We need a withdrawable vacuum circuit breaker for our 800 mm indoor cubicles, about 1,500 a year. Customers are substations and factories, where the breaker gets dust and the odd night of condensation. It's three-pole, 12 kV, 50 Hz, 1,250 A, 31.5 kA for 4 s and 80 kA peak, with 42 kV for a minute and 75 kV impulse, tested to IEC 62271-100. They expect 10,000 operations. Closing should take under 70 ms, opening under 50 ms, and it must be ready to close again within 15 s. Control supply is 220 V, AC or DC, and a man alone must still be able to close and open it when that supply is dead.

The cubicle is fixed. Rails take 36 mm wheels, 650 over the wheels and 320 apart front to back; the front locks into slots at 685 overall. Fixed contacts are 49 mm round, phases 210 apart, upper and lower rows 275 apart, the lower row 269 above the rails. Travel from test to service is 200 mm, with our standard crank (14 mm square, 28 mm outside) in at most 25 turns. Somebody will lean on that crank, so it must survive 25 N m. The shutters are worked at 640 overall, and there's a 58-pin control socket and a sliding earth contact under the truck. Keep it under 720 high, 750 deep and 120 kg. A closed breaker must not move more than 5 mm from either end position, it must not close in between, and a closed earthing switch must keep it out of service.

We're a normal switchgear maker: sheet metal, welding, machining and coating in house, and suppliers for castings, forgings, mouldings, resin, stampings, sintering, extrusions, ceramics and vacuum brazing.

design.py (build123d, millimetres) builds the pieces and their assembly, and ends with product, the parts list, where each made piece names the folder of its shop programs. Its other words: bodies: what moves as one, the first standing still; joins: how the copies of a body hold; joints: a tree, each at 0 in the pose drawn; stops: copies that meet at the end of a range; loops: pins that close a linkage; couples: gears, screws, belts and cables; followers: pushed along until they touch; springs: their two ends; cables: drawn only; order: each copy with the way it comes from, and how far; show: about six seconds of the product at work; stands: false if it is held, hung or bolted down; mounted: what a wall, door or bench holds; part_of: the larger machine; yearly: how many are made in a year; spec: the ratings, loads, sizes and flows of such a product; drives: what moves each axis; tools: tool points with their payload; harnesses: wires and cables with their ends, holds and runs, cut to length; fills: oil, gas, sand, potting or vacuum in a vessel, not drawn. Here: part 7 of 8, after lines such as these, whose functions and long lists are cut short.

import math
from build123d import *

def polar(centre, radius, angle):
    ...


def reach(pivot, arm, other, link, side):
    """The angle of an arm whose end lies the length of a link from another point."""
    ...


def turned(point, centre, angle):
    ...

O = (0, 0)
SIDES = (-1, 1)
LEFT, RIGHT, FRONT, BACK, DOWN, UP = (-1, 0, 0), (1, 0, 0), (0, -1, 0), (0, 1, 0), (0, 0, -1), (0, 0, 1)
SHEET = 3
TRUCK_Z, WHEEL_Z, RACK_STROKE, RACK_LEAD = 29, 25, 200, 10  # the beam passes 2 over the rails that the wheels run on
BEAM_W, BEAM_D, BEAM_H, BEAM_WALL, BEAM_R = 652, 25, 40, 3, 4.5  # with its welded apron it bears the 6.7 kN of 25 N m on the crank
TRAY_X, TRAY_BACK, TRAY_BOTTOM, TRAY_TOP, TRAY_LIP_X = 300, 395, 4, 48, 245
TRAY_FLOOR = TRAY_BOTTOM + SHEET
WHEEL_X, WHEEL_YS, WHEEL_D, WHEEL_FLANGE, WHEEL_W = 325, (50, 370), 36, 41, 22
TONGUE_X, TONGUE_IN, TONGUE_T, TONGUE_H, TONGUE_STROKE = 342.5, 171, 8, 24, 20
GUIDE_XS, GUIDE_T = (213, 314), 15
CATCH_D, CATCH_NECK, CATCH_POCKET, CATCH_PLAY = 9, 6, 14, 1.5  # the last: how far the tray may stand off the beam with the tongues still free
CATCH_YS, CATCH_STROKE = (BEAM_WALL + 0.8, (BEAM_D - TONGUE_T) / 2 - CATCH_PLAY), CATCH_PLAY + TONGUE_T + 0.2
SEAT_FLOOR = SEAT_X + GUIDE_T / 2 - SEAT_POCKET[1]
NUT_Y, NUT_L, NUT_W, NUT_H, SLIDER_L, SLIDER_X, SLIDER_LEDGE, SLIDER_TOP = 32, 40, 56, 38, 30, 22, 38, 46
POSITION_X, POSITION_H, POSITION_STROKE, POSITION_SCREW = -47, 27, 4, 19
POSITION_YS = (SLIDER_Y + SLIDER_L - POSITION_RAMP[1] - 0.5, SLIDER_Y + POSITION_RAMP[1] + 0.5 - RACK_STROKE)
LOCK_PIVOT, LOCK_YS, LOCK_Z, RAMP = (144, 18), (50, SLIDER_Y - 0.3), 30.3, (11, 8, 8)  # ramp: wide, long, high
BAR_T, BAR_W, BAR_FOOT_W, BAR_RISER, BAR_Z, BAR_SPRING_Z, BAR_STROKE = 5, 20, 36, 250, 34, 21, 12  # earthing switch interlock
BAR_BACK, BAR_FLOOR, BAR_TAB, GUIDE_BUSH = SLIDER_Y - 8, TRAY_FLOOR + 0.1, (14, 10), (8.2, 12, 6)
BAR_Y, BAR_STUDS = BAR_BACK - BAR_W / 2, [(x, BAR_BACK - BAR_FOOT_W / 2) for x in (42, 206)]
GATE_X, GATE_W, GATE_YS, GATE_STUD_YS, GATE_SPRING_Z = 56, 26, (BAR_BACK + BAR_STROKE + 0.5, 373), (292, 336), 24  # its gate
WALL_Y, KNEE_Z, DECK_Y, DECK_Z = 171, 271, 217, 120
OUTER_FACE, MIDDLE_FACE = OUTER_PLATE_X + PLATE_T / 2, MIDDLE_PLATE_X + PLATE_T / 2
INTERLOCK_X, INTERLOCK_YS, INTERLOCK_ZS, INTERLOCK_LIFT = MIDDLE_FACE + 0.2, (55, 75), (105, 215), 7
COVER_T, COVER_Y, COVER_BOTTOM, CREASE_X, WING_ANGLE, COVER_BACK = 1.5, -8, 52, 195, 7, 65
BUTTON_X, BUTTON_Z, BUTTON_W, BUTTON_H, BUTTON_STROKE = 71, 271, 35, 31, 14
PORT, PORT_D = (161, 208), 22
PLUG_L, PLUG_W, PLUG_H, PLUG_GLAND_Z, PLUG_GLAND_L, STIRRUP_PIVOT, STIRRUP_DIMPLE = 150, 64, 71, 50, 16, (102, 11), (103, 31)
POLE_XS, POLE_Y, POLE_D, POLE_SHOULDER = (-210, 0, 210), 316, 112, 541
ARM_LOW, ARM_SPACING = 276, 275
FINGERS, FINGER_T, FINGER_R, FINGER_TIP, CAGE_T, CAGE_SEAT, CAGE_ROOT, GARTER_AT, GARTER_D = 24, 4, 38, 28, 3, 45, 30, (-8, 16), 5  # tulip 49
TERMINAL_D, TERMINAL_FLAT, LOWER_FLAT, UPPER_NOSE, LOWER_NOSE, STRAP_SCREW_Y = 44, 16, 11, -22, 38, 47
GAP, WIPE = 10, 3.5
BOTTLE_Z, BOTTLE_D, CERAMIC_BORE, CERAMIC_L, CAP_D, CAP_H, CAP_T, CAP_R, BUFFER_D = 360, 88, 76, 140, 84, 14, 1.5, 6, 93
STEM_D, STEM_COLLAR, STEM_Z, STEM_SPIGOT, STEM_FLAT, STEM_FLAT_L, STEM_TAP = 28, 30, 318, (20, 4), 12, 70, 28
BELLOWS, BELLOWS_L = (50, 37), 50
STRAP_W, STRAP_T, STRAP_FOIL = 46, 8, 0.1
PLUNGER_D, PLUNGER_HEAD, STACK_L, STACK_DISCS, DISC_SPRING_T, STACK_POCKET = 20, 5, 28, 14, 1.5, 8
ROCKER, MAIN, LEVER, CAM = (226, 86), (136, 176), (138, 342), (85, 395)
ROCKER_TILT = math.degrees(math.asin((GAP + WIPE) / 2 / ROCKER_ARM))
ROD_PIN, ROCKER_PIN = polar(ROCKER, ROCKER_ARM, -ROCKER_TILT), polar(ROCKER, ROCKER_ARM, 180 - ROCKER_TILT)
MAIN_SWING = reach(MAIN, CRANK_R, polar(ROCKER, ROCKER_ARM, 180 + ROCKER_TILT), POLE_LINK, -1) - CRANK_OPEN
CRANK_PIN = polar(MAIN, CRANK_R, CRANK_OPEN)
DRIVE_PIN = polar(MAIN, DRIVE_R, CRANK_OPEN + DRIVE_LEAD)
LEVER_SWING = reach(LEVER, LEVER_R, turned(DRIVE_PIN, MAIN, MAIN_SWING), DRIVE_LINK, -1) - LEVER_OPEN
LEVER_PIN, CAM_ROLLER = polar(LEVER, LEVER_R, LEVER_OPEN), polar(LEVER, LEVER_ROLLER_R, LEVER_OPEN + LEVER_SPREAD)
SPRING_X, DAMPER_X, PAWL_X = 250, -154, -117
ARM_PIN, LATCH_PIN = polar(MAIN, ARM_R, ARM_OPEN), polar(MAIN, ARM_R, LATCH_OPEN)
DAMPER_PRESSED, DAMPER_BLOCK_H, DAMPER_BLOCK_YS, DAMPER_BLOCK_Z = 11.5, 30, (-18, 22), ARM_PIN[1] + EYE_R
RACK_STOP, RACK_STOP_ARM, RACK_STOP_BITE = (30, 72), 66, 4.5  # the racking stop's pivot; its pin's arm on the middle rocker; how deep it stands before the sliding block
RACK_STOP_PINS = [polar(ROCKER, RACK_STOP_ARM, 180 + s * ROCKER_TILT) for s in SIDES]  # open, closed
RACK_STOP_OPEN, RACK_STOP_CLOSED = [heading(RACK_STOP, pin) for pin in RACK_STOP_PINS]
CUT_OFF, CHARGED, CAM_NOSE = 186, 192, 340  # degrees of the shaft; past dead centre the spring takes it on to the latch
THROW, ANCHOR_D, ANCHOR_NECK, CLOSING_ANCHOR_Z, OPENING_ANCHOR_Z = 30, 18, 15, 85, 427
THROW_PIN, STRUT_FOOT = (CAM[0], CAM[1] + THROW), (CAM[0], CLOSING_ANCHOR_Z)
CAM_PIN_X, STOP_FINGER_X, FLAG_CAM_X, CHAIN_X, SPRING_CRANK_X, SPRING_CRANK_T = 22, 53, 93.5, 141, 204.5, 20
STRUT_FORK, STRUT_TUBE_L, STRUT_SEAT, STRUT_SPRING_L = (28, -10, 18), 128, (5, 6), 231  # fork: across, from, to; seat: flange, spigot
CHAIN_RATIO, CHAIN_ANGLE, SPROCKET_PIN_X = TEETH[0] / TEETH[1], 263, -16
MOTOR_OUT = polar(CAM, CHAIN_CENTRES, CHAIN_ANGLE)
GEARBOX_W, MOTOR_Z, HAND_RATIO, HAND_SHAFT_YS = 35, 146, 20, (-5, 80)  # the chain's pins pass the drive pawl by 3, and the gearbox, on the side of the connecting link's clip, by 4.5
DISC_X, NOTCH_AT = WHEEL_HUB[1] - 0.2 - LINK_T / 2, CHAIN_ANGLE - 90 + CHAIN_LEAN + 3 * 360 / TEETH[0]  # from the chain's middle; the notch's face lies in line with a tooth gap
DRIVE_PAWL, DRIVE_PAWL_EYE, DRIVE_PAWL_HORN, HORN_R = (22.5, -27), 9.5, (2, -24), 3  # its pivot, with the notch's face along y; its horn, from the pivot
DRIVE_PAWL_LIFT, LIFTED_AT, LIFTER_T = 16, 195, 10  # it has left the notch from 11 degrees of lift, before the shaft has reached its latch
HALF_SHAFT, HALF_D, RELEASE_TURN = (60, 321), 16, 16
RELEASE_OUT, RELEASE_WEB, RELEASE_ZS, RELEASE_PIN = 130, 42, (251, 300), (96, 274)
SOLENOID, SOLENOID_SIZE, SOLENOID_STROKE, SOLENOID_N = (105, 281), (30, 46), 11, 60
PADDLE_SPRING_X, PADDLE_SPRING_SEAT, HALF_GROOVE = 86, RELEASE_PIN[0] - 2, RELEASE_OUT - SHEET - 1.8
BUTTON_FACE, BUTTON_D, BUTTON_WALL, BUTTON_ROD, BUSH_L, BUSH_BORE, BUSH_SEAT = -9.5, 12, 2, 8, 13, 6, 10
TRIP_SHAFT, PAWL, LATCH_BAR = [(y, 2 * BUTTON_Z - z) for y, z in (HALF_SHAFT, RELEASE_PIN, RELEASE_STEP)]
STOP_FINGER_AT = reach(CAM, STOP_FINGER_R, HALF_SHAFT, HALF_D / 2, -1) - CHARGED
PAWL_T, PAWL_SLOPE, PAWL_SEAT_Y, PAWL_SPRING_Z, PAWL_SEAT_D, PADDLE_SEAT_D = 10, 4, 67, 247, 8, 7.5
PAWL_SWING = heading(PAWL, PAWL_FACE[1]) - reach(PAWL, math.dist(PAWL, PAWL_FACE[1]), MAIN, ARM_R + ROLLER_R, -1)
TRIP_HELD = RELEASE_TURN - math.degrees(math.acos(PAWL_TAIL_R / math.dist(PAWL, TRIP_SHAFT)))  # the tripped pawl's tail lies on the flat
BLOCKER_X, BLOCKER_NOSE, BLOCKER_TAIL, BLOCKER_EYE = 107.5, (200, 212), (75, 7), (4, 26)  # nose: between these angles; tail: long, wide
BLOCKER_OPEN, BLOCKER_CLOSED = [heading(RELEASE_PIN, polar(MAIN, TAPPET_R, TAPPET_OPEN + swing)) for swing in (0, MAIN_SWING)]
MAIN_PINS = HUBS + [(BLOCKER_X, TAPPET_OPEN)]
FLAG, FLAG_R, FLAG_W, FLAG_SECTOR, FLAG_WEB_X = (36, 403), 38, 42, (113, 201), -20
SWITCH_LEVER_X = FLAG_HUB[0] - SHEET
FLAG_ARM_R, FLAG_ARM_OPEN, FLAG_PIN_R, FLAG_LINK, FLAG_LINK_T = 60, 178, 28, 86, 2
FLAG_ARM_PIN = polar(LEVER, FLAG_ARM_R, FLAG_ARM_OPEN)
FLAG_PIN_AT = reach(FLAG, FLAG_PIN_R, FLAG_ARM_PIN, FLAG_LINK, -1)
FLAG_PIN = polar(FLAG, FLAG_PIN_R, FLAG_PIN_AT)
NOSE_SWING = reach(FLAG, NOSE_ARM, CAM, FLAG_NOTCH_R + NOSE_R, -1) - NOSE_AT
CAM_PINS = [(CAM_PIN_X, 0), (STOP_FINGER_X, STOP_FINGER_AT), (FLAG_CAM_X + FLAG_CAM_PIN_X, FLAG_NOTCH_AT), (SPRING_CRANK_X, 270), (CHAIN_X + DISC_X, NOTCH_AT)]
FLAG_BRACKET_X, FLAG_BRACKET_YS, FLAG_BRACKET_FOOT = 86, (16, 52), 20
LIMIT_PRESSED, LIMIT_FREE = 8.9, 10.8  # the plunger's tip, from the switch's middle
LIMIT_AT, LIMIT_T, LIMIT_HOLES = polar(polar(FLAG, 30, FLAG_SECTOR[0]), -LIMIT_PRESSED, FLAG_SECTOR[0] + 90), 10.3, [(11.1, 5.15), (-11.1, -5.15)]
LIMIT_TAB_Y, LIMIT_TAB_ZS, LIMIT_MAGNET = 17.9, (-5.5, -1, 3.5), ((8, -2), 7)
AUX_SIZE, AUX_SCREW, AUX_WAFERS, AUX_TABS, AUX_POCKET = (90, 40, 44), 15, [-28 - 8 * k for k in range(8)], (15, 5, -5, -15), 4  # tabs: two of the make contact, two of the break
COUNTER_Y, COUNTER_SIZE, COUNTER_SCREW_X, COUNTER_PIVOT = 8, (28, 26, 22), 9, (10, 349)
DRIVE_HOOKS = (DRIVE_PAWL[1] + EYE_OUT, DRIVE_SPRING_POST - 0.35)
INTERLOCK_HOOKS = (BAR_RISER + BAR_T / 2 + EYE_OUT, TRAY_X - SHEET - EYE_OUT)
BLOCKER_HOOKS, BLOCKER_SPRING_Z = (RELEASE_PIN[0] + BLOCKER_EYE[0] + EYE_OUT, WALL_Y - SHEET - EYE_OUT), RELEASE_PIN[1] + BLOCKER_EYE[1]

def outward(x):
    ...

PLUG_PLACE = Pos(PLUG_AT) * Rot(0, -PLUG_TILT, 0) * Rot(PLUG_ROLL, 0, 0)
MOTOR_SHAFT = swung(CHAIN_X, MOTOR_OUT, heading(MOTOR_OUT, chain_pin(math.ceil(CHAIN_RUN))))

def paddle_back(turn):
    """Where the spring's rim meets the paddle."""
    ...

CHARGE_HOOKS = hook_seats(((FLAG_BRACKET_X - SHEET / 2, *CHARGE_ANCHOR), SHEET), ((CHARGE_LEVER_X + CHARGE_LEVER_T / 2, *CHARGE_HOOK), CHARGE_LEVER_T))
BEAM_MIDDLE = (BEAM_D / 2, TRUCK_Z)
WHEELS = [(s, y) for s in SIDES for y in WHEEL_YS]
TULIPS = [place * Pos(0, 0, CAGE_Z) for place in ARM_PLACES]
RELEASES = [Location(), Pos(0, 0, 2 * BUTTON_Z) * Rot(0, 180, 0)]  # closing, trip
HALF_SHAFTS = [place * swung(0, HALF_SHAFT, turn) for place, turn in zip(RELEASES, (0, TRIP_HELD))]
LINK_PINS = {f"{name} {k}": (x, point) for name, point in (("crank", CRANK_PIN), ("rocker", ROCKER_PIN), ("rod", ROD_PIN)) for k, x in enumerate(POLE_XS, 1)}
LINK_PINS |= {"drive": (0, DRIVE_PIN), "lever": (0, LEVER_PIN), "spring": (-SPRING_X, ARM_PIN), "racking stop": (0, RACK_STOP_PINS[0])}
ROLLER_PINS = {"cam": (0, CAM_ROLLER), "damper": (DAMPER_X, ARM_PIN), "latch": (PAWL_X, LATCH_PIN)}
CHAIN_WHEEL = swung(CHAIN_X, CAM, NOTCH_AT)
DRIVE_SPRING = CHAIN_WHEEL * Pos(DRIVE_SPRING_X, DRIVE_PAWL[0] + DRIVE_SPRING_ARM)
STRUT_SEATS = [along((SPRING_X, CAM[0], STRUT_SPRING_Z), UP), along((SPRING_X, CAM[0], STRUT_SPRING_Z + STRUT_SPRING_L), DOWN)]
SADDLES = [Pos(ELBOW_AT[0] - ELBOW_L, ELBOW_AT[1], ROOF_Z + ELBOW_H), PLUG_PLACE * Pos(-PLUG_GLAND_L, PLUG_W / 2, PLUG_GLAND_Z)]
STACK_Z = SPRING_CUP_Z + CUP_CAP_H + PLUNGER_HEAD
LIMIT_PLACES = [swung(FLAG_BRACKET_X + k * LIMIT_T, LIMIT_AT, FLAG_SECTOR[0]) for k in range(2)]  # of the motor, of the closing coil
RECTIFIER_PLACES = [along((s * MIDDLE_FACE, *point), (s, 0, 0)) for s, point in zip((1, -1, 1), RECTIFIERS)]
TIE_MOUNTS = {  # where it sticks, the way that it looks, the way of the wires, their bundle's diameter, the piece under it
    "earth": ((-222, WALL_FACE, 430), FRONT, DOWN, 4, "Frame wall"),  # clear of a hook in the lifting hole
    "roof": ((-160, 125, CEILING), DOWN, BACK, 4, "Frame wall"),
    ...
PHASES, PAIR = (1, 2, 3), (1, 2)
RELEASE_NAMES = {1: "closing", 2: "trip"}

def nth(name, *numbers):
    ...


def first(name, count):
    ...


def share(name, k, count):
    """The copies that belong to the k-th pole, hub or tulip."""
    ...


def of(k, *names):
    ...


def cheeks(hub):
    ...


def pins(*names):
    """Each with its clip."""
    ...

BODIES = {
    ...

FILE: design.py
    "lever": of(1, "Lever hub", "Flag arm", "Flag link screw", "Flag link nut", "Roller", "Roller bearing") + first("Lever cheek", 2) + nth("Pivot bush", 4, 5) + pins("lever", "cam"),
    "drive link": ["Drive link-1"] + share("Link bush", 4, 2),
    "main shaft": ["Main shaft-1"] + [copy for k in range(1, 7) for copy in of(k, "Crank hub", "Hub pin") + cheeks(k)] + nth("Roller", 2, 3) + nth("Roller bearing", 2, 3) + first("Shaft shim", 2)
    + pins("crank 1", "crank 2", "crank 3", "drive", "spring", "damper", "latch") + ["Interlock tappet-1", "Hub pin-7"],
    **{f"pole link {k}": of(k, "Pole link") + share("Link bush", k, 2) for k in PHASES},
    **{f"rocker {k}": of(k, "Rocker hub", "Pivot bush") + share("Rocker cheek", k, 2) + pins(f"rocker {k}", f"rod {k}") + pins("racking stop") * (k == 2) for k in PHASES},
    **{f"plunger {k}": of(k, "Rod plunger", "Rod eye", "Rod eye nut", "Contact spring") for k in PHASES},
    **{f"contact {k}": of(k, "Moving stem", "Contact cup", "Contact support", "Contact disc", "Bellows shield", "Strap bolt", "Rod stud", "Rod washer", "Insulating rod", "Spring cup", "Cup cap") for k in PHASES},
    "damper rod": ["Damper rod-1"],
    "closing button": of(1, "Close button", "Button rod", "Button clip"),
    "trip button": ["Open button-1"] + of(2, "Button rod", "Button clip"),
    **{f"{name} plunger": of(k, "Solenoid plunger") for k, name in RELEASE_NAMES.items()},
    **{f"{name} half-shaft": [f"{name.capitalize()} half-shaft-1"] + of(k, "Half-shaft clip", "Paddle") + share("Paddle screw", k, 2) + share("Paddle washer", k, 2) for k, name in RELEASE_NAMES.items()},
    "pawl": of(1, "Trip pawl", "Pawl bush"),
    "closing interlock": ["Closing interlock-1", "Spring eye-3"],
    "flag link": ["Flag link-1"],
    "position flag": of(1, "Position flag", "Switch lever", "Flag washer", "Flag screw", "Auxiliary switch shaft") + of(2, "Flag link screw", "Flag link nut"),
    "charge flag": of(1, "Charge lever", "Charge lever hub", "Charge roller", "Charge roller nut", "Charge flag") + of(2, "Flag washer", "Flag screw"),
    **{f"limit plunger {k}": of(k, "Limit plunger") for k in PAIR},
    "counter lever": ["Counter lever-1"],
}


def joined(kind, copies, to):
    return [[copy, to, kind] for copy in copies]


PLATES = of(1, "Damper plate", "Trip plate", "Closing plate", "Motor plate")
LINKS = first("Pole link", 3) + ["Drive link-1"]
# Screws in metal that have neither lock washer nor lock nut go in with thread lock.
JOINS = [
    *joined("weld", of(1, "Left side plate", "Right side plate", "Flag bracket", "Tie tab", "Pawl lifter") + PLATES + first("Deck rib", 6) + first("Roof nut", 4), "Frame wall-1"),
    *joined("weld", of(1, "Left side plate", "Right side plate") + PLATES, "Sill-1"),
    *[[f"Bearing housing-{k}", PLATES[plate], "weld"] for k, plate in enumerate((0, 1, 2, 3, 1), 1)],
    *joined("weld", of(1, "Spring bridge", "Damper block", "Damper stay", "Latch bar"), "Damper plate-1"),
    *joined("weld", of(1, "Trip plate", "Damper stay"), "Latch bar-1"),
    ["Damper stay-1", "Damper block-1", "weld"],
    *joined("weld", of(1, "Spring anchor", "Backstop housing"), "Motor plate-1"),
    *joined("weld", of(1, "Spring bridge", "Cover lug") + share("Weld nut", 1, 2) + share("Side nut", 1, 5), "Left side plate-1"),
    *joined("weld", ["Spring anchor-1", "Cover lug-2"] + share("Weld nut", 2, 2) + share("Side nut", 2, 5), "Right side plate-1"),
    *joined("weld", first("Rail hook", 4), "Tray-1"),
    ["Apron-1", "Beam-1", "weld"],
    ["Charge lever hub-1", "Charge lever-1", "weld"],
    *[of(k, "Arm root", "Contact arm") + ["weld"] for k in range(1, 7)],  # by electron beam, without filler
    ["Plug lock bracket-1", "Top shield-1", "weld"],
    ["Button guide-1", "Front cover-1", "weld"],
    ["Overlay-1", "Front cover-1", "glue"],
    ["Hole plug-1", "Left side plate-1", "snap"],
    ["Hole plug-2", "Right side plate-1", "snap"],
    *joined("clamp", first("Conduit saddle", 2), "Conduit-1"),
    *[of(k, "Shaft bearing", "Bearing housing") + ["press"] for k in range(1, 6)],
    *[of(k, "Roller bearing", "Roller") + ["press"] for k in range(1, 4)],
    *[of(1, *pair) + ["press"] for pair in (("Backstop", "Backstop housing"), ("Chain wheel bush", "Chain wheel"), ("Strut bush", "Strut rod"), ("Pawl bush", "Trip pawl"))],
    *[of(k, "Wheel bearing", "Wheel") + ["press"] for k in range(1, 5)],
    *joined("press", first("Plunger bush", 3), "Frame wall-1"),
    *joined("press", first("Earthing bolt", 3), "Earthing bar-1"),
    *joined("press", first("Guide stud", 5), "Tray-1"),
    *[join for k in PAIR for join in joined("press", share("Release nut", k, 2), f"Release bracket-{k}")],
    *[join for k in range(1, 7) for join in joined("weld", cheeks(k), f"Crank hub-{k}")],
    *[of(k, "Hub pin", "Crank hub") + ["press"] for k in range(1, 7)],
    ["Hub pin-7", "Interlock tappet-1", "press"],
    *joined("press", first("Hub pin", 7), "Main shaft-1"),
    *joined("weld", first("Lever cheek", 2) + ["Flag arm-1"], "Lever hub-1"),
    *[[f"Cam pin-{k}", f"{name}-1", "press"] for k, name in enumerate(("Closing cam", "Stop finger", "Flag cam", "Spring crank", "Drive disc"), 1)],
    *joined("press", first("Cam pin", 5), "Cam shaft-1"),
    *joined("press", of(1, "Crank pin", "Spring crank"), "Crank cross pin-1"),
    *[join for k, copy in enumerate(LINKS, 1) for join in joined("press", share("Link bush", k, 2), copy)],
    *[[f"Pivot bush-{k}", hub, "press"] for k, hub in enumerate(first("Rocker hub", 3) + 2 * ["Lever hub-1"], 1)],
    *[of(k, "Button bush", "Release bracket") + ["press"] for k in PAIR],
    *[[f"Grommet-{k}", plate, "snap"] for k, plate in enumerate(PLATES[:3], 1)],
    *[[f"Tie mount-{k}", f"{piece}-1", "glue"] for k, (*_, piece) in enumerate(TIE_MOUNTS.values(), 1)],
    *joined("press", of(1, "Motor sprocket", "Gear motor shaft"), "Sprocket pin-1"),
    ["Close button-1", "Button rod-1", "press"],
    ["Open button-1", "Button rod-2", "press"],
]
for k in PHASES:
    JOINS += [of(k, a, b) + ["braze"] for a, b in (("Upper end cap", "Ceramic envelope"), ("Lower end cap", "Ceramic envelope"), ("Arc shield", "Ceramic envelope"), ("Fixed stem", "Upper end cap"),
                                                    ("Getter", "Upper end cap"), ("Bellows", "Lower end cap"), ("Bellows shield", "Moving stem"), ("Contact cup", "Moving stem"), ("Contact disc", "Contact cup"),
                                                    ("Contact support", "Contact cup"))]
    JOINS += joined("braze", [f"Fixed stem-{k}"] + of(k + 3, "Contact support", "Contact disc"), f"Contact cup-{k + 3}")
    JOINS += [of(k, "Stem guide", "Lower end cap") + ["glue"], of(k, "Stem guide", "Pole body") + ["glue"], of(k, "Terminal cap", "Upper terminal") + ["press"]]
    JOINS += [[f"Silicone buffer-{k}", copy, "overmould"] for copy in of(k, "Ceramic envelope", "Upper end cap", "Lower end cap")]
    JOINS += [[f"Pole body-{k}", copy, "overmould"] for copy in of(k, "Upper terminal", "Terminal cap", "Lower terminal", "Silicone buffer", "Upper end cap", "Lower end cap", "Fixed stem") + share("Pole insert", k, 4)]
    JOINS += [[f"Insulating rod-{k}", copy, "overmould"] for copy in of(k, "Rod stud", "Spring cup")]
    JOINS += joined("weld", share("Rocker cheek", k, 2), f"Rocker hub-{k}")


def hinge(name, moves, x, point, swing=None, on="frame", axis=RIGHT, **more):
    """About an axis across the breaker."""
    return {"name": name, "type": "hinge", "on": on, "moves": moves, "at": (x, *point), "axis": axis, **({"range": swing} if swing else {}), **more}


def slide(name, moves, at, axis, travel, on="frame", **more):
    return {"name": name, "type": "slide", "on": on, "moves": moves, "at": at, "axis": axis, "range": travel, **more}


def release_point(k, x, y, z):
    return tuple((RELEASES[k - 1] * Pos(x, y, z)).position)


RACK_TURNS = 360 * RACK_STROKE / RACK_LEAD
STRUT_SWING = math.degrees(math.asin(THROW / math.dist(CAM, STRUT_FOOT)))
FLAG_SWING = reach(FLAG, FLAG_PIN_R, turned(FLAG_ARM_PIN, LEVER, LEVER_SWING), FLAG_LINK, -1) - FLAG_PIN_AT
JOINTS = [
    slide("left handle", "left tongue", (-GUIDE_XS[0], *BEAM_MIDDLE), RIGHT, (0, TONGUE_STROKE), "beam"),
    slide("right handle", "right tongue", (GUIDE_XS[0], *BEAM_MIDDLE), LEFT, (0, TONGUE_STROKE), "beam"),
    *[slide(f"tongue catch {k}", f"tongue catch {k}", (s * GUIDE_XS[0], *BEAM_MIDDLE), BACK, (0, CATCH_STROKE), "beam") for k, s in zip(PAIR, SIDES)],
    hinge("crank", "lead screw", 0, BEAM_MIDDLE, (0, RACK_TURNS), "beam", BACK),
    slide("rack", "frame", (0, NUT_Y, TRUCK_Z), BACK, (0, RACK_STROKE), "beam"),
    *[hinge(f"wheel {k}", f"wheel {k}", s * (WHEEL_X - WHEEL_W / 2), (y, WHEEL_Z), axis=LEFT) for k, (s, y) in enumerate(WHEELS, 1)],
    slide("test switch", "position plunger 1", (POSITION_X, POSITION_YS[0], TRAY_FLOOR + POSITION_H / 2), LEFT, (-POSITION_STROKE, 0)),
    slide("service switch", "position plunger 2", (POSITION_X, POSITION_YS[1], TRAY_FLOOR + POSITION_H / 2), LEFT, (0, POSITION_STROKE)),
    hinge("lock plate", "lock plate", LOCK_PIVOT[0], (sum(LOCK_YS) / 2, LOCK_PIVOT[1]), (0, 3.9), axis=BACK),
    slide("interlock", "interlock slide", (INTERLOCK_X, sum(INTERLOCK_YS) / 2, sum(INTERLOCK_ZS) / 2), UP, (0, INTERLOCK_LIFT)),
    slide("earthing interlock", "earthing interlock", (*BAR_STUDS[0], BAR_FLOOR + BAR_T / 2), LEFT, (0, BAR_STROKE)),
    slide("earthing gate", "earthing gate", (GATE_X, GATE_STUD_YS[0], BAR_FLOOR + BAR_T / 2), FRONT, (0, BAR_STROKE)),
    {"name": "stirrup", "type": "hinge", "on": "frame", "moves": "stirrup", "at": tuple((PLUG_PLACE * Pos(STIRRUP_PIVOT[0], PLUG_W / 2, STIRRUP_PIVOT[1])).position),
     "axis": tuple(PLUG_PLACE.y_axis.direction), "range": (-70, 0), "holds_by": "hand"},
    hinge("wind", "chain wheel", CHAIN_X, CAM, (0, CHARGED), after={"fire": 0}),  # the working part of the wheel's turn; it runs idle through the rest, and never back
    hinge("drive pawl", "drive pawl", CHAIN_X + DISC_X, tuple((CHAIN_WHEEL * Pos(0, *DRIVE_PAWL)).position)[1:], (-DRIVE_PAWL_LIFT, 0), "chain wheel"),
    hinge("motor", "motor shaft", CHAIN_X, MOTOR_OUT),
    hinge("hand charging", "hand shaft", PORT[0], (20, PORT[1]), axis=BACK),
    # with the drive pawl lifted the shaft runs ahead of the wheel, one way only, and comes to rest at the spring's slack dead centre; it turns in the frame's bearings
    hinge("fire", "cam shaft", CHAIN_X, CAM, on="chain wheel", after={"wind": CHARGED, "close button": BUTTON_STROKE}),
    hinge("strut", "strut tube", SPRING_X, STRUT_FOOT, (-STRUT_SWING, STRUT_SWING)),
    slide("strut rod", "strut rod", (SPRING_X, CAM[0], CLOSING_ANCHOR_Z + STRUT_TUBE_L), DOWN, (0, 2 * THROW), "strut tube"),
    hinge("lever", "lever", 0, LEVER, (0, LEVER_SWING)),  # through main shaft and link, the spring draws it back against cam or pawl
    hinge("drive link", "drive link", 0, LEVER_PIN, on="lever"),
    hinge("main shaft", "main shaft", 0, MAIN, (0, MAIN_SWING)),

    *[hinge(f"pole link {k}", f"pole link {k}", x, CRANK_PIN, on="main shaft") for k, x in zip(PHASES, POLE_XS)],
    *[hinge(f"rocker {k}", f"rocker {k}", x, ROCKER, (0, 2 * ROCKER_TILT)) for k, x in zip(PHASES, POLE_XS)],
    hinge("racking stop", "racking stop", 0, RACK_STOP, (RACK_STOP_CLOSED - RACK_STOP_OPEN, 0)),
    *[slide(f"plunger {k}", f"plunger {k}", (x, POLE_Y, DECK_Z), UP, (0, GAP + WIPE)) for k, x in zip(PHASES, POLE_XS)],
    *[slide(f"contact {k}", f"contact {k}", (x, POLE_Y, BOTTLE_Z), UP, (0, GAP)) for k, x in zip(PHASES, POLE_XS)],
    slide("damper", "damper rod", (DAMPER_X, ARM_PIN[0], DAMPER_BLOCK_Z), DOWN, (0, DAMPER_PRESSED)),
    slide("close button", "closing button", (BUTTON_X, RELEASE_WEB, BUTTON_Z), BACK, (0, BUTTON_STROKE)),
    slide("open button", "trip button", (-BUTTON_X, RELEASE_WEB, BUTTON_Z), BACK, (0, BUTTON_STROKE)),
    *[slide(f"{name} solenoid", f"{name} plunger", release_point(k, SOLENOID[0], RELEASE_WEB, SOLENOID[1]), BACK, (0, SOLENOID_STROKE)) for k, name in RELEASE_NAMES.items()],
    hinge("closing latch", "closing half-shaft", BUTTON_X, HALF_SHAFT, (0, RELEASE_TURN + 1)),
    hinge("trip latch", "trip half-shaft", -BUTTON_X, TRIP_SHAFT, (-TRIP_HELD, RELEASE_TURN + 1 - TRIP_HELD), axis=LEFT, after={"lever": LEVER_SWING}),
    hinge("pawl", "pawl", PAWL_X, PAWL, (0, PAWL_SWING)),
    hinge("closing interlock", "closing interlock", BLOCKER_X, RELEASE_PIN, (BLOCKER_CLOSED - BLOCKER_OPEN, 0)),
    hinge("flag link", "flag link", SWITCH_LEVER_X, FLAG_ARM_PIN, on="lever"),
    hinge("position flag", "position flag", FLAG_WEB_X, FLAG, sorted((0, FLAG_SWING))),
    hinge("charge flag", "charge flag", FLAG_BRACKET_X, FLAG, sorted((0, NOSE_SWING))),
    *[slide(f"limit switch {k}", f"limit plunger {k}", (FLAG_BRACKET_X + (k - 0.5) * LIMIT_T, *LIMIT_AT), (0, *polar(O, 1, FLAG_SECTOR[0] + 90)), (0, LIMIT_FREE - LIMIT_PRESSED)) for k in PAIR],
    hinge("counter", "counter lever", COUNTER_SIZE[0] / 2, COUNTER_PIVOT, (-40, 0)),
]


def stop(joint, at, a, b):
    return {"joint": joint, "at": at, "between": [a, b]}


STOPS = [
    *[stop(joint, at, f"Handle-{k}", "Beam-1") for k, joint in ((1, "left handle"), (2, "right handle")) for at in (0, TONGUE_STROKE)],
    stop("rack", 0, "Tray-1", "Beam-1"),
    stop("rack", RACK_STROKE, "Lead nut-1", "Sliding block-1"),
    stop("lock plate", 0, "Lock plate-1", "Tray-1"),
    *[stop("interlock", at, "Interlock slide-1", "Interlock screw-1") for at in (0, INTERLOCK_LIFT)],
    *[stop("earthing interlock", at, "Earthing interlock-1", "Guide bush-1") for at in (0, BAR_STROKE)],
    stop("earthing gate", BAR_STROKE, "Earthing gate-1", "Guide bush-3"),
    *[stop(f"tongue catch {k}", CATCH_STROKE, *of(k, "Tongue catch", "Catch bush")) for k in PAIR],
    stop("wind", CHARGED, "Stop finger-1", "Closing half-shaft-1"),
    stop("main shaft", 0, "Arm cheek-3", "Damper block-1"),
    *[stop(f"contact {k}", GAP, f"Contact disc-{k}", f"Contact disc-{k + 3}") for k in PHASES],
    *[stop(joint, at, f"{name}-{k}", f"Button bush-{k}") for k, joint in ((1, "close button"), (2, "open button")) for at, name in ((0, "Button clip"), (BUTTON_STROKE, "Button rod"))],
    *[stop(f"{name} solenoid", at, f"Solenoid plunger-{k}", f"Solenoid-{k}") for k, name in RELEASE_NAMES.items() for at in (0, SOLENOID_STROKE)],
    stop("pawl", PAWL_SWING, "Trip pawl-1", "Pawl buffer-1"),
]
LOOPS = [
    {"between": ["strut rod", "cam shaft"], "at": (SPRING_X, *THROW_PIN), "axis": RIGHT},
    {"between": ["drive link", "main shaft"], "at": (0, *DRIVE_PIN), "axis": RIGHT},
    *[{"between": [f"pole link {k}", f"rocker {k}"], "at": (x, *ROCKER_PIN), "axis": RIGHT} for k, x in zip(PHASES, POLE_XS)],
    *[{"between": [f"plunger {k}", f"rocker {k}"], "type": "slot", "at": (x, *ROD_PIN), "axis": RIGHT, "along": BACK} for k, x in zip(PHASES, POLE_XS)],
    {"between": ["racking stop", "rocker 2"], "type": "slot", "at": (0, *RACK_STOP_PINS[0]), "axis": RIGHT, "along": (0, *polar(O, 1, RACK_STOP_OPEN))},
    {"between": ["flag link", "position flag"], "at": (SWITCH_LEVER_X - 1.25, *FLAG_PIN), "axis": RIGHT},
]
COUPLES = [
    {"follows": "rack", "drive": "crank", "ratio": RACK_LEAD / 360, "between": ["Lead nut-1", "Lead screw-1"], "starts": 2, "left": True},
    {"follows": "motor", "drive": "wind", "between": ["Motor sprocket-1", "Chain wheel-1"], "ratio": CHAIN_RATIO, "belt": "Chain-1"},
    {"follows": "hand charging", "drive": "motor", "ratio": HAND_RATIO, "between": ["Hand charging shaft-1", "Gear motor shaft-1"], "unit": True},  # while the crank drives; under the motor it freewheels
]


def follower(joint, toward, *copies):
    return {"joint": joint, "between": list(copies), "toward": toward}


def pushed(joint, *copies):
    return {"joint": joint, "between": list(copies), "pushed": True}


FOLLOWERS = [
    follower("test switch", -1, "Position plunger-1", "Sliding block-1"),
    follower("service switch", -1, "Position plunger-2", "Sliding block-1"),
    *[follower(f"tongue catch {k}", 1, f"Tongue catch-{k}", "Tray-1") for k in PAIR],
    follower("earthing gate", 1, "Earthing gate-1", "Sliding block-1"),
    follower("lock plate", -1, "Lock plate-1", "Sliding block-1"),
    follower("interlock", -1, "Interlock slide-1", "Lock plate-1"),
    pushed("lever", "Roller-1", "Closing cam-1"),  # once the cam has passed it sinks back by the overlift, onto the pawl
    *[follower(f"contact {k}", 1, *of(k, "Cup cap", "Rod plunger")) for k in PHASES],
    follower("damper", 1, "Damper rod-1", "Roller-2"),
    follower("pawl", 1, "Trip pawl-1", "Roller-3"),
    follower("closing latch", -1, *of(1, "Paddle", "Button rod", "Solenoid plunger")),
    follower("closing interlock", -1, *of(1, "Closing interlock", "Interlock tappet", "Paddle")),
    pushed("trip latch", *of(2, "Paddle", "Button rod", "Solenoid plunger")),
    follower("charge flag", math.copysign(1, NOSE_SWING), "Charge roller-1", "Flag cam-1"),
    *[follower(f"limit switch {k}", 1, f"Limit plunger-{k}", "Charge lever-1") for k in PAIR],
    follower("drive pawl", 1, *of(1, "Drive pawl", "Drive disc", "Pawl lifter")),
    follower("counter", 1, "Counter lever-1", "Position flag-1"),
]


def spring(copy, body, start, other, end):
    return {"copy": copy, "from": [body, start], "to": [other, end]}


SPRINGS = [
    *[spring(f"Tongue spring-{k}", "beam", (s * SEAT_FLOOR, *BEAM_MIDDLE), body, (s * TONGUE_IN, *BEAM_MIDDLE)) for k, s, body in ((1, -1, "left tongue"), (2, 1, "right tongue"))],
    *[spring(f"Catch spring-{k}", "beam", (s * GUIDE_XS[0], BEAM_WALL, TRUCK_Z), f"tongue catch {k}", (s * GUIDE_XS[0], CATCH_YS[0] + CATCH_POCKET, TRUCK_Z)) for k, s in zip(PAIR, SIDES)],
    spring("Earthing interlock spring-1", "frame", (INTERLOCK_HOOKS[1], BAR_Y, BAR_SPRING_Z), "earthing interlock", (INTERLOCK_HOOKS[0], BAR_Y, BAR_SPRING_Z)),
    spring("Earthing gate spring-1", "frame", (GATE_X, TRAY_BACK - SHEET, GATE_SPRING_Z), "earthing gate", (GATE_X, GATE_YS[1], GATE_SPRING_Z)),
    spring("Closing interlock spring-1", "frame", (BLOCKER_X, BLOCKER_HOOKS[1], BLOCKER_SPRING_Z), "closing interlock", (BLOCKER_X, BLOCKER_HOOKS[0], BLOCKER_SPRING_Z)),
    # the opening spring is given from pin to pin, not from hook to hook
    spring("Opening spring-1", "frame", (-SPRING_X, ARM_PIN[0], OPENING_ANCHOR_Z), "main shaft", (-SPRING_X, *ARM_PIN)),
    spring("Closing spring-1", "strut tube", tuple(STRUT_SEATS[0].position), "strut rod", tuple(STRUT_SEATS[1].position)),
    spring("Drive pawl spring-1", "chain wheel", tuple((DRIVE_SPRING * Pos(0, 0, DRIVE_HOOKS[1])).position), "drive pawl", tuple((DRIVE_SPRING * Pos(0, 0, DRIVE_HOOKS[0])).position)),
    *[spring(f"{name.capitalize()} paddle spring-1", "frame", release_point(k, PADDLE_SPRING_X, PADDLE_SPRING_SEAT, RELEASE_PIN[1]),
             f"{name} half-shaft", release_point(k, PADDLE_SPRING_X, paddle_back(TRIP_HELD * (k - 1)), RELEASE_PIN[1])) for k, name in RELEASE_NAMES.items()],
    *[spring(f"Button spring-{k}", "frame", release_point(k, BUTTON_X, RELEASE_WEB - BUSH_L, BUTTON_Z),
             f"{name} button", release_point(k, BUTTON_X, BUTTON_FACE + BUTTON_D, BUTTON_Z)) for k, name in RELEASE_NAMES.items()],
    spring("Charge lever spring-1", "frame", tuple(CHARGE_HOOKS[0]), "charge flag", tuple(CHARGE_HOOKS[1])),
    spring("Pawl spring-1", "frame", (PAWL_X, RELEASE_WEB + SHEET, PAWL_SPRING_Z), "pawl", (PAWL_X, PAWL_SEAT_Y + 3, PAWL_SPRING_Z)),
]
for k, x in zip(PHASES, POLE_XS):
    SPRINGS += [
        spring(f"Contact spring-{k}", f"plunger {k}", (x, POLE_Y, STACK_Z), f"contact {k}", (x, POLE_Y, STACK_Z + STACK_L)),
        spring(f"Bellows-{k}", "frame", (x, POLE_Y, BOTTLE_Z + CAP_T), f"contact {k}", (x, POLE_Y, BOTTLE_Z + CAP_T + BELLOWS_L)),
        spring(f"Flexible strap-{k}", "frame", (x, POLE_Y + STRAP_SCREW_Y, ARM_LOW - LOWER_FLAT - STRAP_T / 2), f"contact {k}", (x, POLE_Y, STEM_Z - STRAP_T / 2)),
    ]


def put(copies, *moves):
    """Each move is a way and a length, from the place outward."""
    step = {"put": [copies] if isinstance(copies, str) else copies}
    if len(moves) == 2:
        return step | {"from": tuple(moves[0]), "travel": moves[1]}
    return step | ({"path": [tuple(Vector(way) * length) for way, length in zip(moves[::2], moves[1::2])]} if moves else {})


def in_place(copies, how):
    return {"put": copies, "in_place": how}


def group(name, *steps):
    return {"group": name, "steps": list(steps)}


def fastened(count, way, travel, *names):
    """Washers, then their screws or nuts."""
    return [put(first(name, count), way, travel) for name in names]


def both_sides(name, count, travel):
    return [put(share(name, 1, count), LEFT, travel), put(share(name, 2, count), RIGHT, travel)]


def pinned(name, travel=29, *then):
    return [put(pins(name)[0], outward((LINK_PINS | ROLLER_PINS)[name][0]), travel, *then), put(pins(name)[1], FRONT, 16)]


def truck_steps():
    steps = [group("beam", put("Beam-1"), put("Apron-1", FRONT, 10), put("Screw block-1", RIGHT, 400),
                   *[step for k, way, (inner, outer) in ((1, LEFT, (1, 2)), (2, RIGHT, (3, 4))) for step in (
                       group(f"lock {k}", put(f"Spring seat-{k}"), put(f"Tongue spring-{k}", way, 10), put(f"Lock bar-{k}", BACK, 10)),
                       put(f"@lock {k}", way, 330), put(f"Tongue guide-{inner}", way, 130), put(f"Tongue guide-{outer}", way, 30), put(f"Tongue-{k}", way, 180))],
                   put(first("Guide screw", 6), DOWN, 12), put(first("Handle", 2), FRONT, 15), put(first("Handle screw", 2) + first("Lock bar screw", 2), BACK, 30),
                   *[put(first(name, 2), BACK, 30) for name in ("Catch spring", "Tongue catch", "Catch bush")],
                   *fastened(3, FRONT, 20, "Apron washer", "Apron screw"))]
    steps += [put("Tray-1"), put(first("Rail hook", 4), DOWN, 10), put(nth("Guide stud", 3, 4), DOWN, 25), put("Guide stud-5", BACK, 25),
              put(first("Tray stud", 2), FRONT, 20), put(first("Tray stud nut", 2), BACK, 15, UP, 40),
              put("Lead nut-1", UP, 50), *fastened(4, DOWN, 20, "Lead nut washer", "Lead nut bolt"),
              group("earthing bar", put("Earthing bar-1"), put(first("Earthing bolt", 3), DOWN, 20)), put("@earthing bar", DOWN, 20), *fastened(3, UP, 50, "Earthing washer", "Earthing nut")]
    for k, (s, _) in enumerate(WHEELS, 1):
        steps += [group(f"wheel {k}", put(f"Wheel-{k}"), put(f"Wheel bearing-{k}", (-s, 0, 0), 20), put(f"Wheel axle-{k}", (s, 0, 0), 45), put(f"Wheel spacer-{k}", (-s, 0, 0), 22)),
                  put(f"@wheel {k}", (s, 0, 0), 60), put(f"Axle nut-{k}", (-s, 0, 0), 55, UP, 40)]
    steps += [put("Earthing interlock-1", LEFT, 75, UP, 50), put(first("Guide stud", 2), DOWN, 25), *[put(f"Spring eye-{k}", way, 6, FRONT, 30, LEFT, 60, UP, 50) for k, way in zip(PAIR, (RIGHT, LEFT))],
              put("Earthing interlock spring-1", FRONT, 30, LEFT, 60, UP, 50), put("Earthing gate spring-1", FRONT, 20, UP, 40), put("Earthing gate-1", UP, 50),
              *fastened(4, UP, 50, "Guide bush", "Guide washer", "Guide nut")]
    steps += [put("Lock plate-1", UP, 50), put("Lock plate pivot-1", BACK, 380), put(first("Lock plate clip", 4), RIGHT, 25, UP, 40)]
    steps += [put("Sliding block-1", UP, 50), put("@beam", FRONT, 30), put("Lead screw-1", FRONT, 360) | {"lead": -RACK_LEAD, "at": (0, 0, TRUCK_Z)},
              put("Crank socket-1", FRONT, 40), put(first("Socket screw", 2), FRONT, 40), put("Tail washer-1", BACK, 20, UP, 40), put("Tail nut-1", BACK, 20, UP, 40)]
    return steps + [put(of(k, "Position switch", "Position plunger"), UP, 50) for k in PAIR] + [put(first("Position switch screw", 4) + mounts("tray", "front", "rear"), UP, 50)]


def pole_steps(k):
    head = ("Contact cup", "Contact support", "Contact disc")
    moving = group(f"moving contact {k}", put(f"Moving stem-{k}"), put(f"Bellows shield-{k}", DOWN, 100), *[put(copy, UP, 20) for copy in of(k, *head)], put(f"Bellows-{k}", DOWN, 100))
    fixed = group(f"fixed contact {k}", put(f"Fixed stem-{k}"), *[put(copy, DOWN, 20) for copy in of(k + 3, *head)])
    cap = group(f"upper cap {k}", put(f"Upper end cap-{k}"), put(f"Getter-{k}", DOWN, 20))
    bottle = group(f"interrupter {k}", moving, fixed, cap, put(f"Ceramic envelope-{k}"), put(f"Arc shield-{k}", DOWN, 120), put(f"@upper cap {k}", UP, 10), put(f"@fixed contact {k}", DOWN, 170),
                   put(f"@moving contact {k}", DOWN, 80), put(f"Lower end cap-{k}", DOWN, 60))
    rod = group(f"rod {k}", put(of(k, "Spring cup", "Rod stud")), in_place([f"Insulating rod-{k}"], "poured"),
                put(f"Contact spring-{k}", DOWN, 70), put(f"Rod plunger-{k}", DOWN, 75), put(f"Cup cap-{k}", DOWN, 70))
    return [bottle, rod, put(f"@interrupter {k}"), in_place([f"Silicone buffer-{k}"], "poured"), put(f"Upper terminal-{k}", UP, 10), *[put(copy, UP, 60) for copy in of(k, "Terminal washer", "Terminal screw", "Terminal cap")],
            put(of(k, "Lower terminal") + share("Pole insert", k, 4), DOWN, 50), in_place([f"Pole body-{k}"], "poured"), put(f"Stem guide-{k}", DOWN, 270),
            put(f"Flexible strap-{k}", DOWN, 200), put(f"Strap washer-{k}", DOWN, 160), put(f"Strap screw-{k}", DOWN, 160), *[put(copy, DOWN, 230) for copy in of(k, "Rod washer", "Strap bolt")], put(f"@rod {k}", DOWN, 220)]


def arm_steps(k):
    fingers = [put(copy, (TULIPS[k - 1] * Rot(0, 0, 360 * n / FINGERS)).x_axis.direction, 15) for n, copy in enumerate(share("Tulip finger", k, FINGERS))]
    tube = group(f"arm tube {k}", put(f"Contact arm-{k}"), put(f"Arm root-{k}", FRONT, 10))
    return [tube, put(f"Tulip cage-{k}"), put(f"@arm tube {k}", FRONT, 10), put(f"Sleeve ring-{k}", FRONT, 145), *fingers, in_place(share("Garter spring", k, 2), "opened"), put(f"Arm sleeve-{k}", FRONT, 210)]


def frame_steps():
    sides = [group(f"side {k}", put(f"{hand} side plate-1"), put(share("Weld nut", k, 2), UP, 5), put(share("Side nut", k, 5), inward, 5)) for k, hand, inward in ((1, "Left", RIGHT), (2, "Right", LEFT))]
    housings, bearings = [[put(nth(name, 1, 3), RIGHT, 25, FRONT, 170), put(nth(name, 2, 4, 5) + [last], LEFT, 35, FRONT, 170)] for name, last in (("Bearing housing", "Backstop housing-1"), ("Shaft bearing", "Backstop-1"))]
    # the core is welded, bored and reamed in line while its ends are still open; the side plates are welded on after that
    core = group("frame core", put("Frame wall-1"), put(first("Deck rib", 6) + first("Roof nut", 4), DOWN, 50), put(PLATES + of(1, "Flag bracket", "Tie tab", "Pawl lifter"), FRONT, 220), put("Sill-1", DOWN, 10), *housings,
                 put("Latch bar-1", LEFT, 160), put("Damper stay-1", FRONT, 110), put("Damper block-1", FRONT, 110), put("Spring bridge-1", LEFT, 100), put("Spring anchor-1", RIGHT, 100))
    return [*sides, core, put("@frame core"), put("@side 1", LEFT, 50), put("@side 2", RIGHT, 50), put(first("Cover lug", 2), FRONT, 25), *bearings, put(first("Plunger bush", 3), UP, 15)]


def release_steps(k):
    name, out = RELEASE_NAMES[k].capitalize(), (RIGHT, LEFT)[k - 1]
    steps = [put(f"Release bracket-{k}"), put(share("Release nut", k, 2), out, 10), put(f"{name} half-shaft-1", out, 95), put(f"Half-shaft clip-{k}", FRONT, 30), put(f"Paddle-{k}", HALF_SHAFTS[k - 1].z_axis.direction, 80),
             *[put(share(part, k, 2), -HALF_SHAFTS[k - 1].y_axis.direction, 25) for part in ("Paddle washer", "Paddle screw")]]
    if k == 1:
        steps += [put("Closing interlock-1", BACK, 80), put("Spring eye-3", BACK, 30), put("Interlock spacer-1", BACK, 40)]
    else:
        steps += [*bushed("pawl", "Trip pawl-1", "Pawl bush-1", BACK, 80), put("Pawl spacer-1", BACK, 40), put("Pawl spring-1", UP, 50), put("Spring peg-1", FRONT, 25)]
    steps += [put(f"Release collar-{k}", BACK, 40), put(f"Release pin-{k}", out, 95), put(f"Collar screw-{k}", BACK, 30)]
    steps += [put("Pawl stop nut-1", BACK, 20), put("Pawl stop-1", out, 35), put("Pawl buffer-1", RIGHT, 26, BACK, 20), put("Pawl buffer nut-1", RIGHT, 12, BACK, 20)] * (k == 2)
    return steps + [put(f"{name} paddle spring-1", (DOWN, UP)[k - 1], 40), put(f"Spring guide pin-{k}", FRONT, 70), put(f"Spring guide clip-{k}", (LEFT, RIGHT)[k - 1], 10, BACK, 30),
                    put(f"Button bush-{k}", FRONT, 10), put(f"Button rod-{k}", FRONT, 30), put(f"Button clip-{k}", (LEFT, RIGHT)[k - 1], 10), put(f"Button spring-{k}", FRONT, 40),
                    put(("Close button-1", "Open button-1")[k - 1], FRONT, 15), put(of(k, "Solenoid", "Solenoid plunger"), FRONT, 65)]


def forked(name, hub, pair, *more):
    return group(name, put(hub), put(pair[0], LEFT, 40), put(pair[1], RIGHT, 40), *more)


def bushed(name, copy, bushes, *moves):
    return [group(name, put(copy), put(bushes, LEFT, 15)), put(f"@{name}", *moves)]


def bushed_link(k, *moves):
    return bushed(f"link {k}", LINKS[k - 1], share("Link bush", k, 2), *moves)


def roller_steps(k):
    return bushed(f"roller {k}", *of(k, "Roller", "Roller bearing"), FRONT, 40)


def mounts(*names):
    return [f"Tie mount-{list(TIE_MOUNTS).index(name) + 1}" for name in names]


CRANK_FITTINGS = [[*bushed_link(k, DOWN, 40), *pinned(f"crank {k}")] for k in PHASES]
CRANK_FITTINGS += [pinned("spring"), [*roller_steps(2), *pinned("damper")], [*roller_steps(3), *pinned("latch")]]
PLUG_AXIS = PLUG_PLACE.x_axis.direction
ORDER = [
    *frame_steps(), put(first("Grommet", 3), RIGHT, 12, DOWN, 25, FRONT, 180),
    *[put(mounts(name), way, 8, DOWN if at[2] > 300 else UP, 30, FRONT, 180) for name, (at, way, *_, piece) in TIE_MOUNTS.items() if piece != "Tray"],
    *[forked(f"crank {k}", f"Crank hub-{k}", cheeks(k), *fittings) for k, fittings in enumerate(CRANK_FITTINGS, 1)],
    *[put(f"@crank {k}", UP if k in PHASES else DOWN, 20, FRONT, 180) for k in range(1, 7)], put(first("Shaft shim", 2) + ["Interlock tappet-1"], FRONT, 180), put("Main shaft-1", LEFT, 530),
    *[put(f"Hub pin-{k}", (0, *polar(O, 1, angle + 90)), 50) for k, (_, angle) in enumerate(MAIN_PINS, 1)],
    *both_sides("Hole plug", 1, 10), put(of(1, "Damper body", "Damper rod"), UP, 40, FRONT, 100), put("Damper nut-1", UP, 70, FRONT, 110),
    *[forked(f"rocker {k}", f"Rocker hub-{k}", share("Rocker cheek", k, 2), put(f"Pivot bush-{k}", LEFT, 30)) for k in PHASES],
    *[put(f"@rocker {k}", DOWN, 70) for k in PHASES], *[put(f"Rocker pivot-{k}", outward(x), 40, BACK, 125, outward(x), -30, DOWN, 60) for k, x in zip(PHASES, POLE_XS)],
    put(first("Rocker clip", 3), FRONT, 22),
    *[step for k, x in zip(PHASES, POLE_XS) for step in pinned(f"rocker {k}", 29, DOWN, 25, outward(x), -20, DOWN, 40)],
    put("Racking stop-1", DOWN, 2, BACK, 35, DOWN, 60), put(first("Racking stop spacer", 2), FRONT, 50), put("Lever pivot-2", LEFT, 100, FRONT, 50), put("Lever clip-2", FRONT, 22), *pinned("racking stop", 29, DOWN, 60),
    group("lever", put("Lever hub-1"), put("Lever cheek-1", LEFT, 40), put("Lever cheek-2", RIGHT, 40), put("Flag arm-1", LEFT, 30), put("Pivot bush-4", LEFT, 30), put("Pivot bush-5", RIGHT, 30),
          *roller_steps(1), *bushed_link(4, FRONT, 40), *pinned("cam"), *pinned("lever"), put("Flag link-1", LEFT, 25), put("Flag link nut-1", FRONT, 20), put("Flag link screw-1", LEFT, 25),
          put("Switch lever-1", RIGHT, 10), put("Flag link screw-2", LEFT, 15), put("Flag link nut-2", RIGHT, 10)),
    put("@lever", FRONT, 170), put("Lever pivot-1", LEFT, 100, FRONT, 170), put("Lever clip-1", FRONT, 22), *pinned("drive", 65, FRONT, 100),
    put(first("Board standoff", 4), FRONT, 180), put("Control board-1", FRONT, 170), put(first("Board screw", 4), FRONT, 170),
    put("Interlock slide-1", RIGHT, 40, UP, 25, FRONT, 110), put(first("Interlock screw", 2), RIGHT, 20, FRONT, 80), put(first("Interlock nut", 2), LEFT, 10, FRONT, 80),
    *[put(of(k, "Limit switch", "Limit plunger"), RIGHT, 10) for k in PAIR], put(first("Limit switch screw", 2), RIGHT, 35), *fastened(2, LEFT, 10, "Limit switch washer", "Limit switch nut"),
    group("charge lever", put("Charge lever-1"), put("Charge lever hub-1", RIGHT, 10), put("Charge roller-1", RIGHT, 15), put("Charge roller nut-1", LEFT, 10),
          *[put(copy, RIGHT, 50) for copy in ("Charge flag-1", "Flag washer-2", "Flag screw-2")]),
    put("@charge lever", RIGHT, 25), put("Flag pivot-1", RIGHT, 60, FRONT, 60), put("Flag pivot nut-1", LEFT, 10, FRONT, 60), put("Charge lever spring-1", FRONT, 30),
    group("chain wheel", put("Chain wheel-1"), put("Chain wheel bush-1", RIGHT, 35), put("Drive pawl-1", LEFT, 15), put("Spring eye-5", CHAIN_WHEEL.z_axis.direction, 10), put("Spring eye-6", LEFT, 10),
          put(pins("drive pawl")[0], RIGHT, 30), put(pins("drive pawl")[1], -CHAIN_WHEEL.y_axis.direction, 20), put("Drive pawl spring-1", LEFT, 15), put("Drive disc-1", LEFT, 15)),
    group("strut", put("Strut rod-1"), put("Strut bush-1", RIGHT, 25), *[put(copy, DOWN, 250) for copy in ("Strut nut-2", "Strut nut-1", "Strut seat-2", "Closing spring-1", "Strut seat-1", "Strut tube-1")]),
    put("Closing cam-1", UP, 40, FRONT, 150), put("Stop finger-1", FRONT, 170), put("Flag cam-1", BACK, 25, DOWN, 100, FRONT, 170), put("@chain wheel", DOWN, 100, FRONT, 150), put("Spring crank-1", FRONT, 180),
    put("Shaft shim-3", FRONT, 130), put("Cam shaft-1", RIGHT, 360), put("Cam pin-5", CHAIN_WHEEL.z_axis.direction * -1, 95, FRONT, 60),
    *[put(f"Cam pin-{k}", (0, *polar(O, 1, angle - 90)), 100, FRONT, 190) for k, (_, angle) in enumerate(CAM_PINS, 1) if k in (1, 3, 4)], put("Cam pin-2", (0, *polar(O, 1, STOP_FINGER_AT + 90)), 120),
    put("@strut", UP, 20, FRONT, 130), put("Crank pin spacer-1", FRONT, 110), put("Crank pin-1", RIGHT, 110), put("Crank cross pin-1", FRONT, 110),
    group("motor", put(of(1, "Gear motor", "Gear motor shaft", "Hand charging shaft")), put("Motor sprocket-1", LEFT, 30), put("Sprocket pin-1", MOTOR_SHAFT.z_axis.direction, 40)),
    put("@motor", FRONT, 120), *fastened(4, RIGHT, 20, "Motor washer", "Motor bolt"), in_place(["Chain-1"], "opened"),
    *[group(f"{name} release", *release_steps(k)) for k, name in RELEASE_NAMES.items()], put("@trip release", FRONT, 130),
    put("Spring eye-4", FRONT, 180), put("@closing release", UP, 10, FRONT, 160), put("Closing interlock spring-1", LEFT, 8, UP, 45, RIGHT, 8, FRONT, 180),
    *[put(share(name, k, 2), way, 13) for k, way in zip(PAIR, (LEFT, RIGHT)) for name in ("Release washer", "Release bolt")],
    put(of(1, "Auxiliary switch", "Auxiliary switch shaft"), LEFT, 35, FRONT, 70), put(first("Auxiliary switch screw", 2), RIGHT, 35, FRONT, 60),
    *[put(f"{name}-{k}", place.z_axis.direction, 30, FRONT, 60) for k, place in enumerate(RECTIFIER_PLACES, 1) for name in ("Rectifier", "Rectifier washer", "Rectifier screw")],
    put("Position flag-1", RIGHT, 16, FRONT, 60), *[put(f"Flag {name}-1", RIGHT, 40, FRONT, 60) for name in ("washer", "screw")],
    put("Counter shelf-1", FRONT, 40), put(first("Shelf screw", 2), RIGHT, 12, FRONT, 30), put(of(1, "Counter", "Counter lever"), FRONT, 30), put(first("Counter screw", 2), DOWN, 10),
    group("yoke", put("Spring yoke-1"), *fastened(2, UP, 80, "Yoke nut", "Yoke washer", "Yoke screw")), put("@yoke", FRONT, 110),
    put("Opening spring-1", FRONT, 120), put("Earth stud-1", LEFT, 20), put("Earth nut-1", RIGHT, 15),
    *[group(f"rod eye {k}", put(f"Rod eye-{k}"), put(f"Rod eye nut-{k}", UP, 30)) for k in PHASES],
    *[step for k, x in zip(PHASES, POLE_XS) for step in (put(f"@rod eye {k}", BACK, 30, DOWN, 80), *pinned(f"rod {k}", 29, BACK, 25, outward(x), -20, DOWN, 50))],
    *[step for k in PHASES for step in (group(f"pole {k}", *pole_steps(k)), put(f"@pole {k}", UP, 60, BACK, 160))],  # its plunger is turned onto the rod eye
    *[put([copy for k in range(half, 7, 2) for copy in share(name, k, 2)], DOWN, 40, way, 22, DOWN, 60) for name in ("Pole washer", "Pole lock washer", "Pole bolt") for half, way in ((1, RIGHT), (2, LEFT))],
    *[step for k in range(1, 7) for step in (group(f"arm {k}", *arm_steps(k)), put(f"@arm {k}", BACK, 30))],
    *fastened(6, BACK, 230, "Arm washer", "Arm lock washer", "Arm screw"),
    *both_sides("Shutter bracket", 1, 20), *both_sides("Shutter washer", 2, 35), *both_sides("Shutter bolt", 2, 50),
    put(share("Shutter nut", 1, 2), RIGHT, 14, DOWN, 20, RIGHT, 32, DOWN, 50), put(share("Shutter nut", 2, 2), LEFT, 14, DOWN, 20, LEFT, 32, DOWN, 50),
    group("truck", *truck_steps()), put("@truck", DOWN, 20), *fastened(4, DOWN, 70, "Truck washer", "Truck lock washer", "Truck bolt"),
    put("Conduit elbow-1", UP, 10), put(first("Elbow screw", 2), UP, 60), put(first("Elbow nut", 2), DOWN, 8, FRONT, 70),
    group("plug", put(of(1, "Plug hood", "Plug insert", "Plug stirrup"))), put("Conduit-1", LEFT, 15), put("@plug", PLUG_AXIS, 15),
    *[put(copies, place.z_axis.direction, 30) for k, place in enumerate(SADDLES, 1) for copies in (f"Conduit saddle-{k}", share("Saddle screw", k, 2))],
    put("Earth washer-1", RIGHT, 10), put("Earth nut-2", RIGHT, 10),
    group("cover", put("Front cover-1"), put("Button guide-1", BACK, 10), put("Overlay-1", FRONT, 10)), put("@cover", FRONT, 110),
    *[put(f"Cover screw-{k}", (*polar(O, 1, s * WING_ANGLE - 90), 0), 15) for k, s in zip(PAIR, SIDES)], *both_sides("Cover washer", 2, 12), *both_sides("Cover bolt", 2, 12),
    put("Left baffle-1", LEFT, 40), put("Right baffle-1", RIGHT, 40), *both_sides("Baffle washer", 3, 40), *both_sides("Baffle screw", 3, 40),
    group("shield", put("Top shield-1"), put("Plug lock bracket-1", FRONT, 10)), put("@shield", UP, 150), *[put(first(name, 4), UP, 12, BACK, 30) for name in ("Shield washer", "Shield bolt")],
    put(first("Baffle bolt", 2), FRONT, 70), put(first("Baffle nut", 2), BACK, 15),
]

# All that is not listed with another body rides on the frame.
MOVING = {copy for copies in BODIES.values() for copy in copies}


def put_in(steps):
    return [copy for step in steps for copy in (put_in(step["steps"]) if "group" in step else step["put"]) if copy[0] != "@"]


BODIES["frame"] = [copy for copy in put_in(ORDER) if copy not in MOVING]
RACKING_N, CONTACT_N = 800, 3300  # to push six tulips home; on each pair of closed contacts
WHEEL_TURN = 360 * RACK_STROKE / (math.pi * WHEEL_D)


# Wiring

def on_board(ref):
    return {"board": "Control board-1", "ref": ref, "out": FRONT}


def terminals(copy, kind, way, pins):
    return {"on": copy, "by": kind, "at": tuple(sum(map(Vector, pins.values()), Vector()) / len(pins)), "out": way, "pins": pins}


def aux_tabs(wafers):
    """Numbered as in EN 50005: the wafer, then 3 and 4 for its make contact, 1 and 2 for its break contact."""
    y = FLAG[0] + AUX_SIZE[1] / 2
    return terminals("Auxiliary switch-1", "spade 4.8", BACK, {f"{k}{n}": (AUX_WAFERS[k - 1] - MIDDLE_FACE, y, FLAG[1] + z) for k in wafers for n, z in zip("3412", AUX_TABS)}) | {"row": UP}


def position_screws(k):
    return terminals(f"Position switch-{k}", "ferrule", LEFT, {f"{contact}{n}": (POSITION_X - 21, POSITION_YS[k - 1] + 8 * s, TRAY_FLOOR + POSITION_H / 2 + z)
                                                               for contact, s in zip(PAIR, SIDES) for n, z in ((3, 5), (4, -5))})


def limit_tabs(k):
    """COM lies on NO while the spring is discharged and the charge lever holds the plunger in, and on NC once it is charged."""
    place = LIMIT_PLACES[k - 1]
    tabs = {name: tuple((place * Pos(LIMIT_T / 2, LIMIT_TAB_Y, z)).position) for name, z in zip(("COM", "NO", "NC"), LIMIT_TAB_ZS)}
    return terminals(f"Limit switch-{k}", "spade 4.8", tuple(place.y_axis.direction), tabs) | {"row": RIGHT}
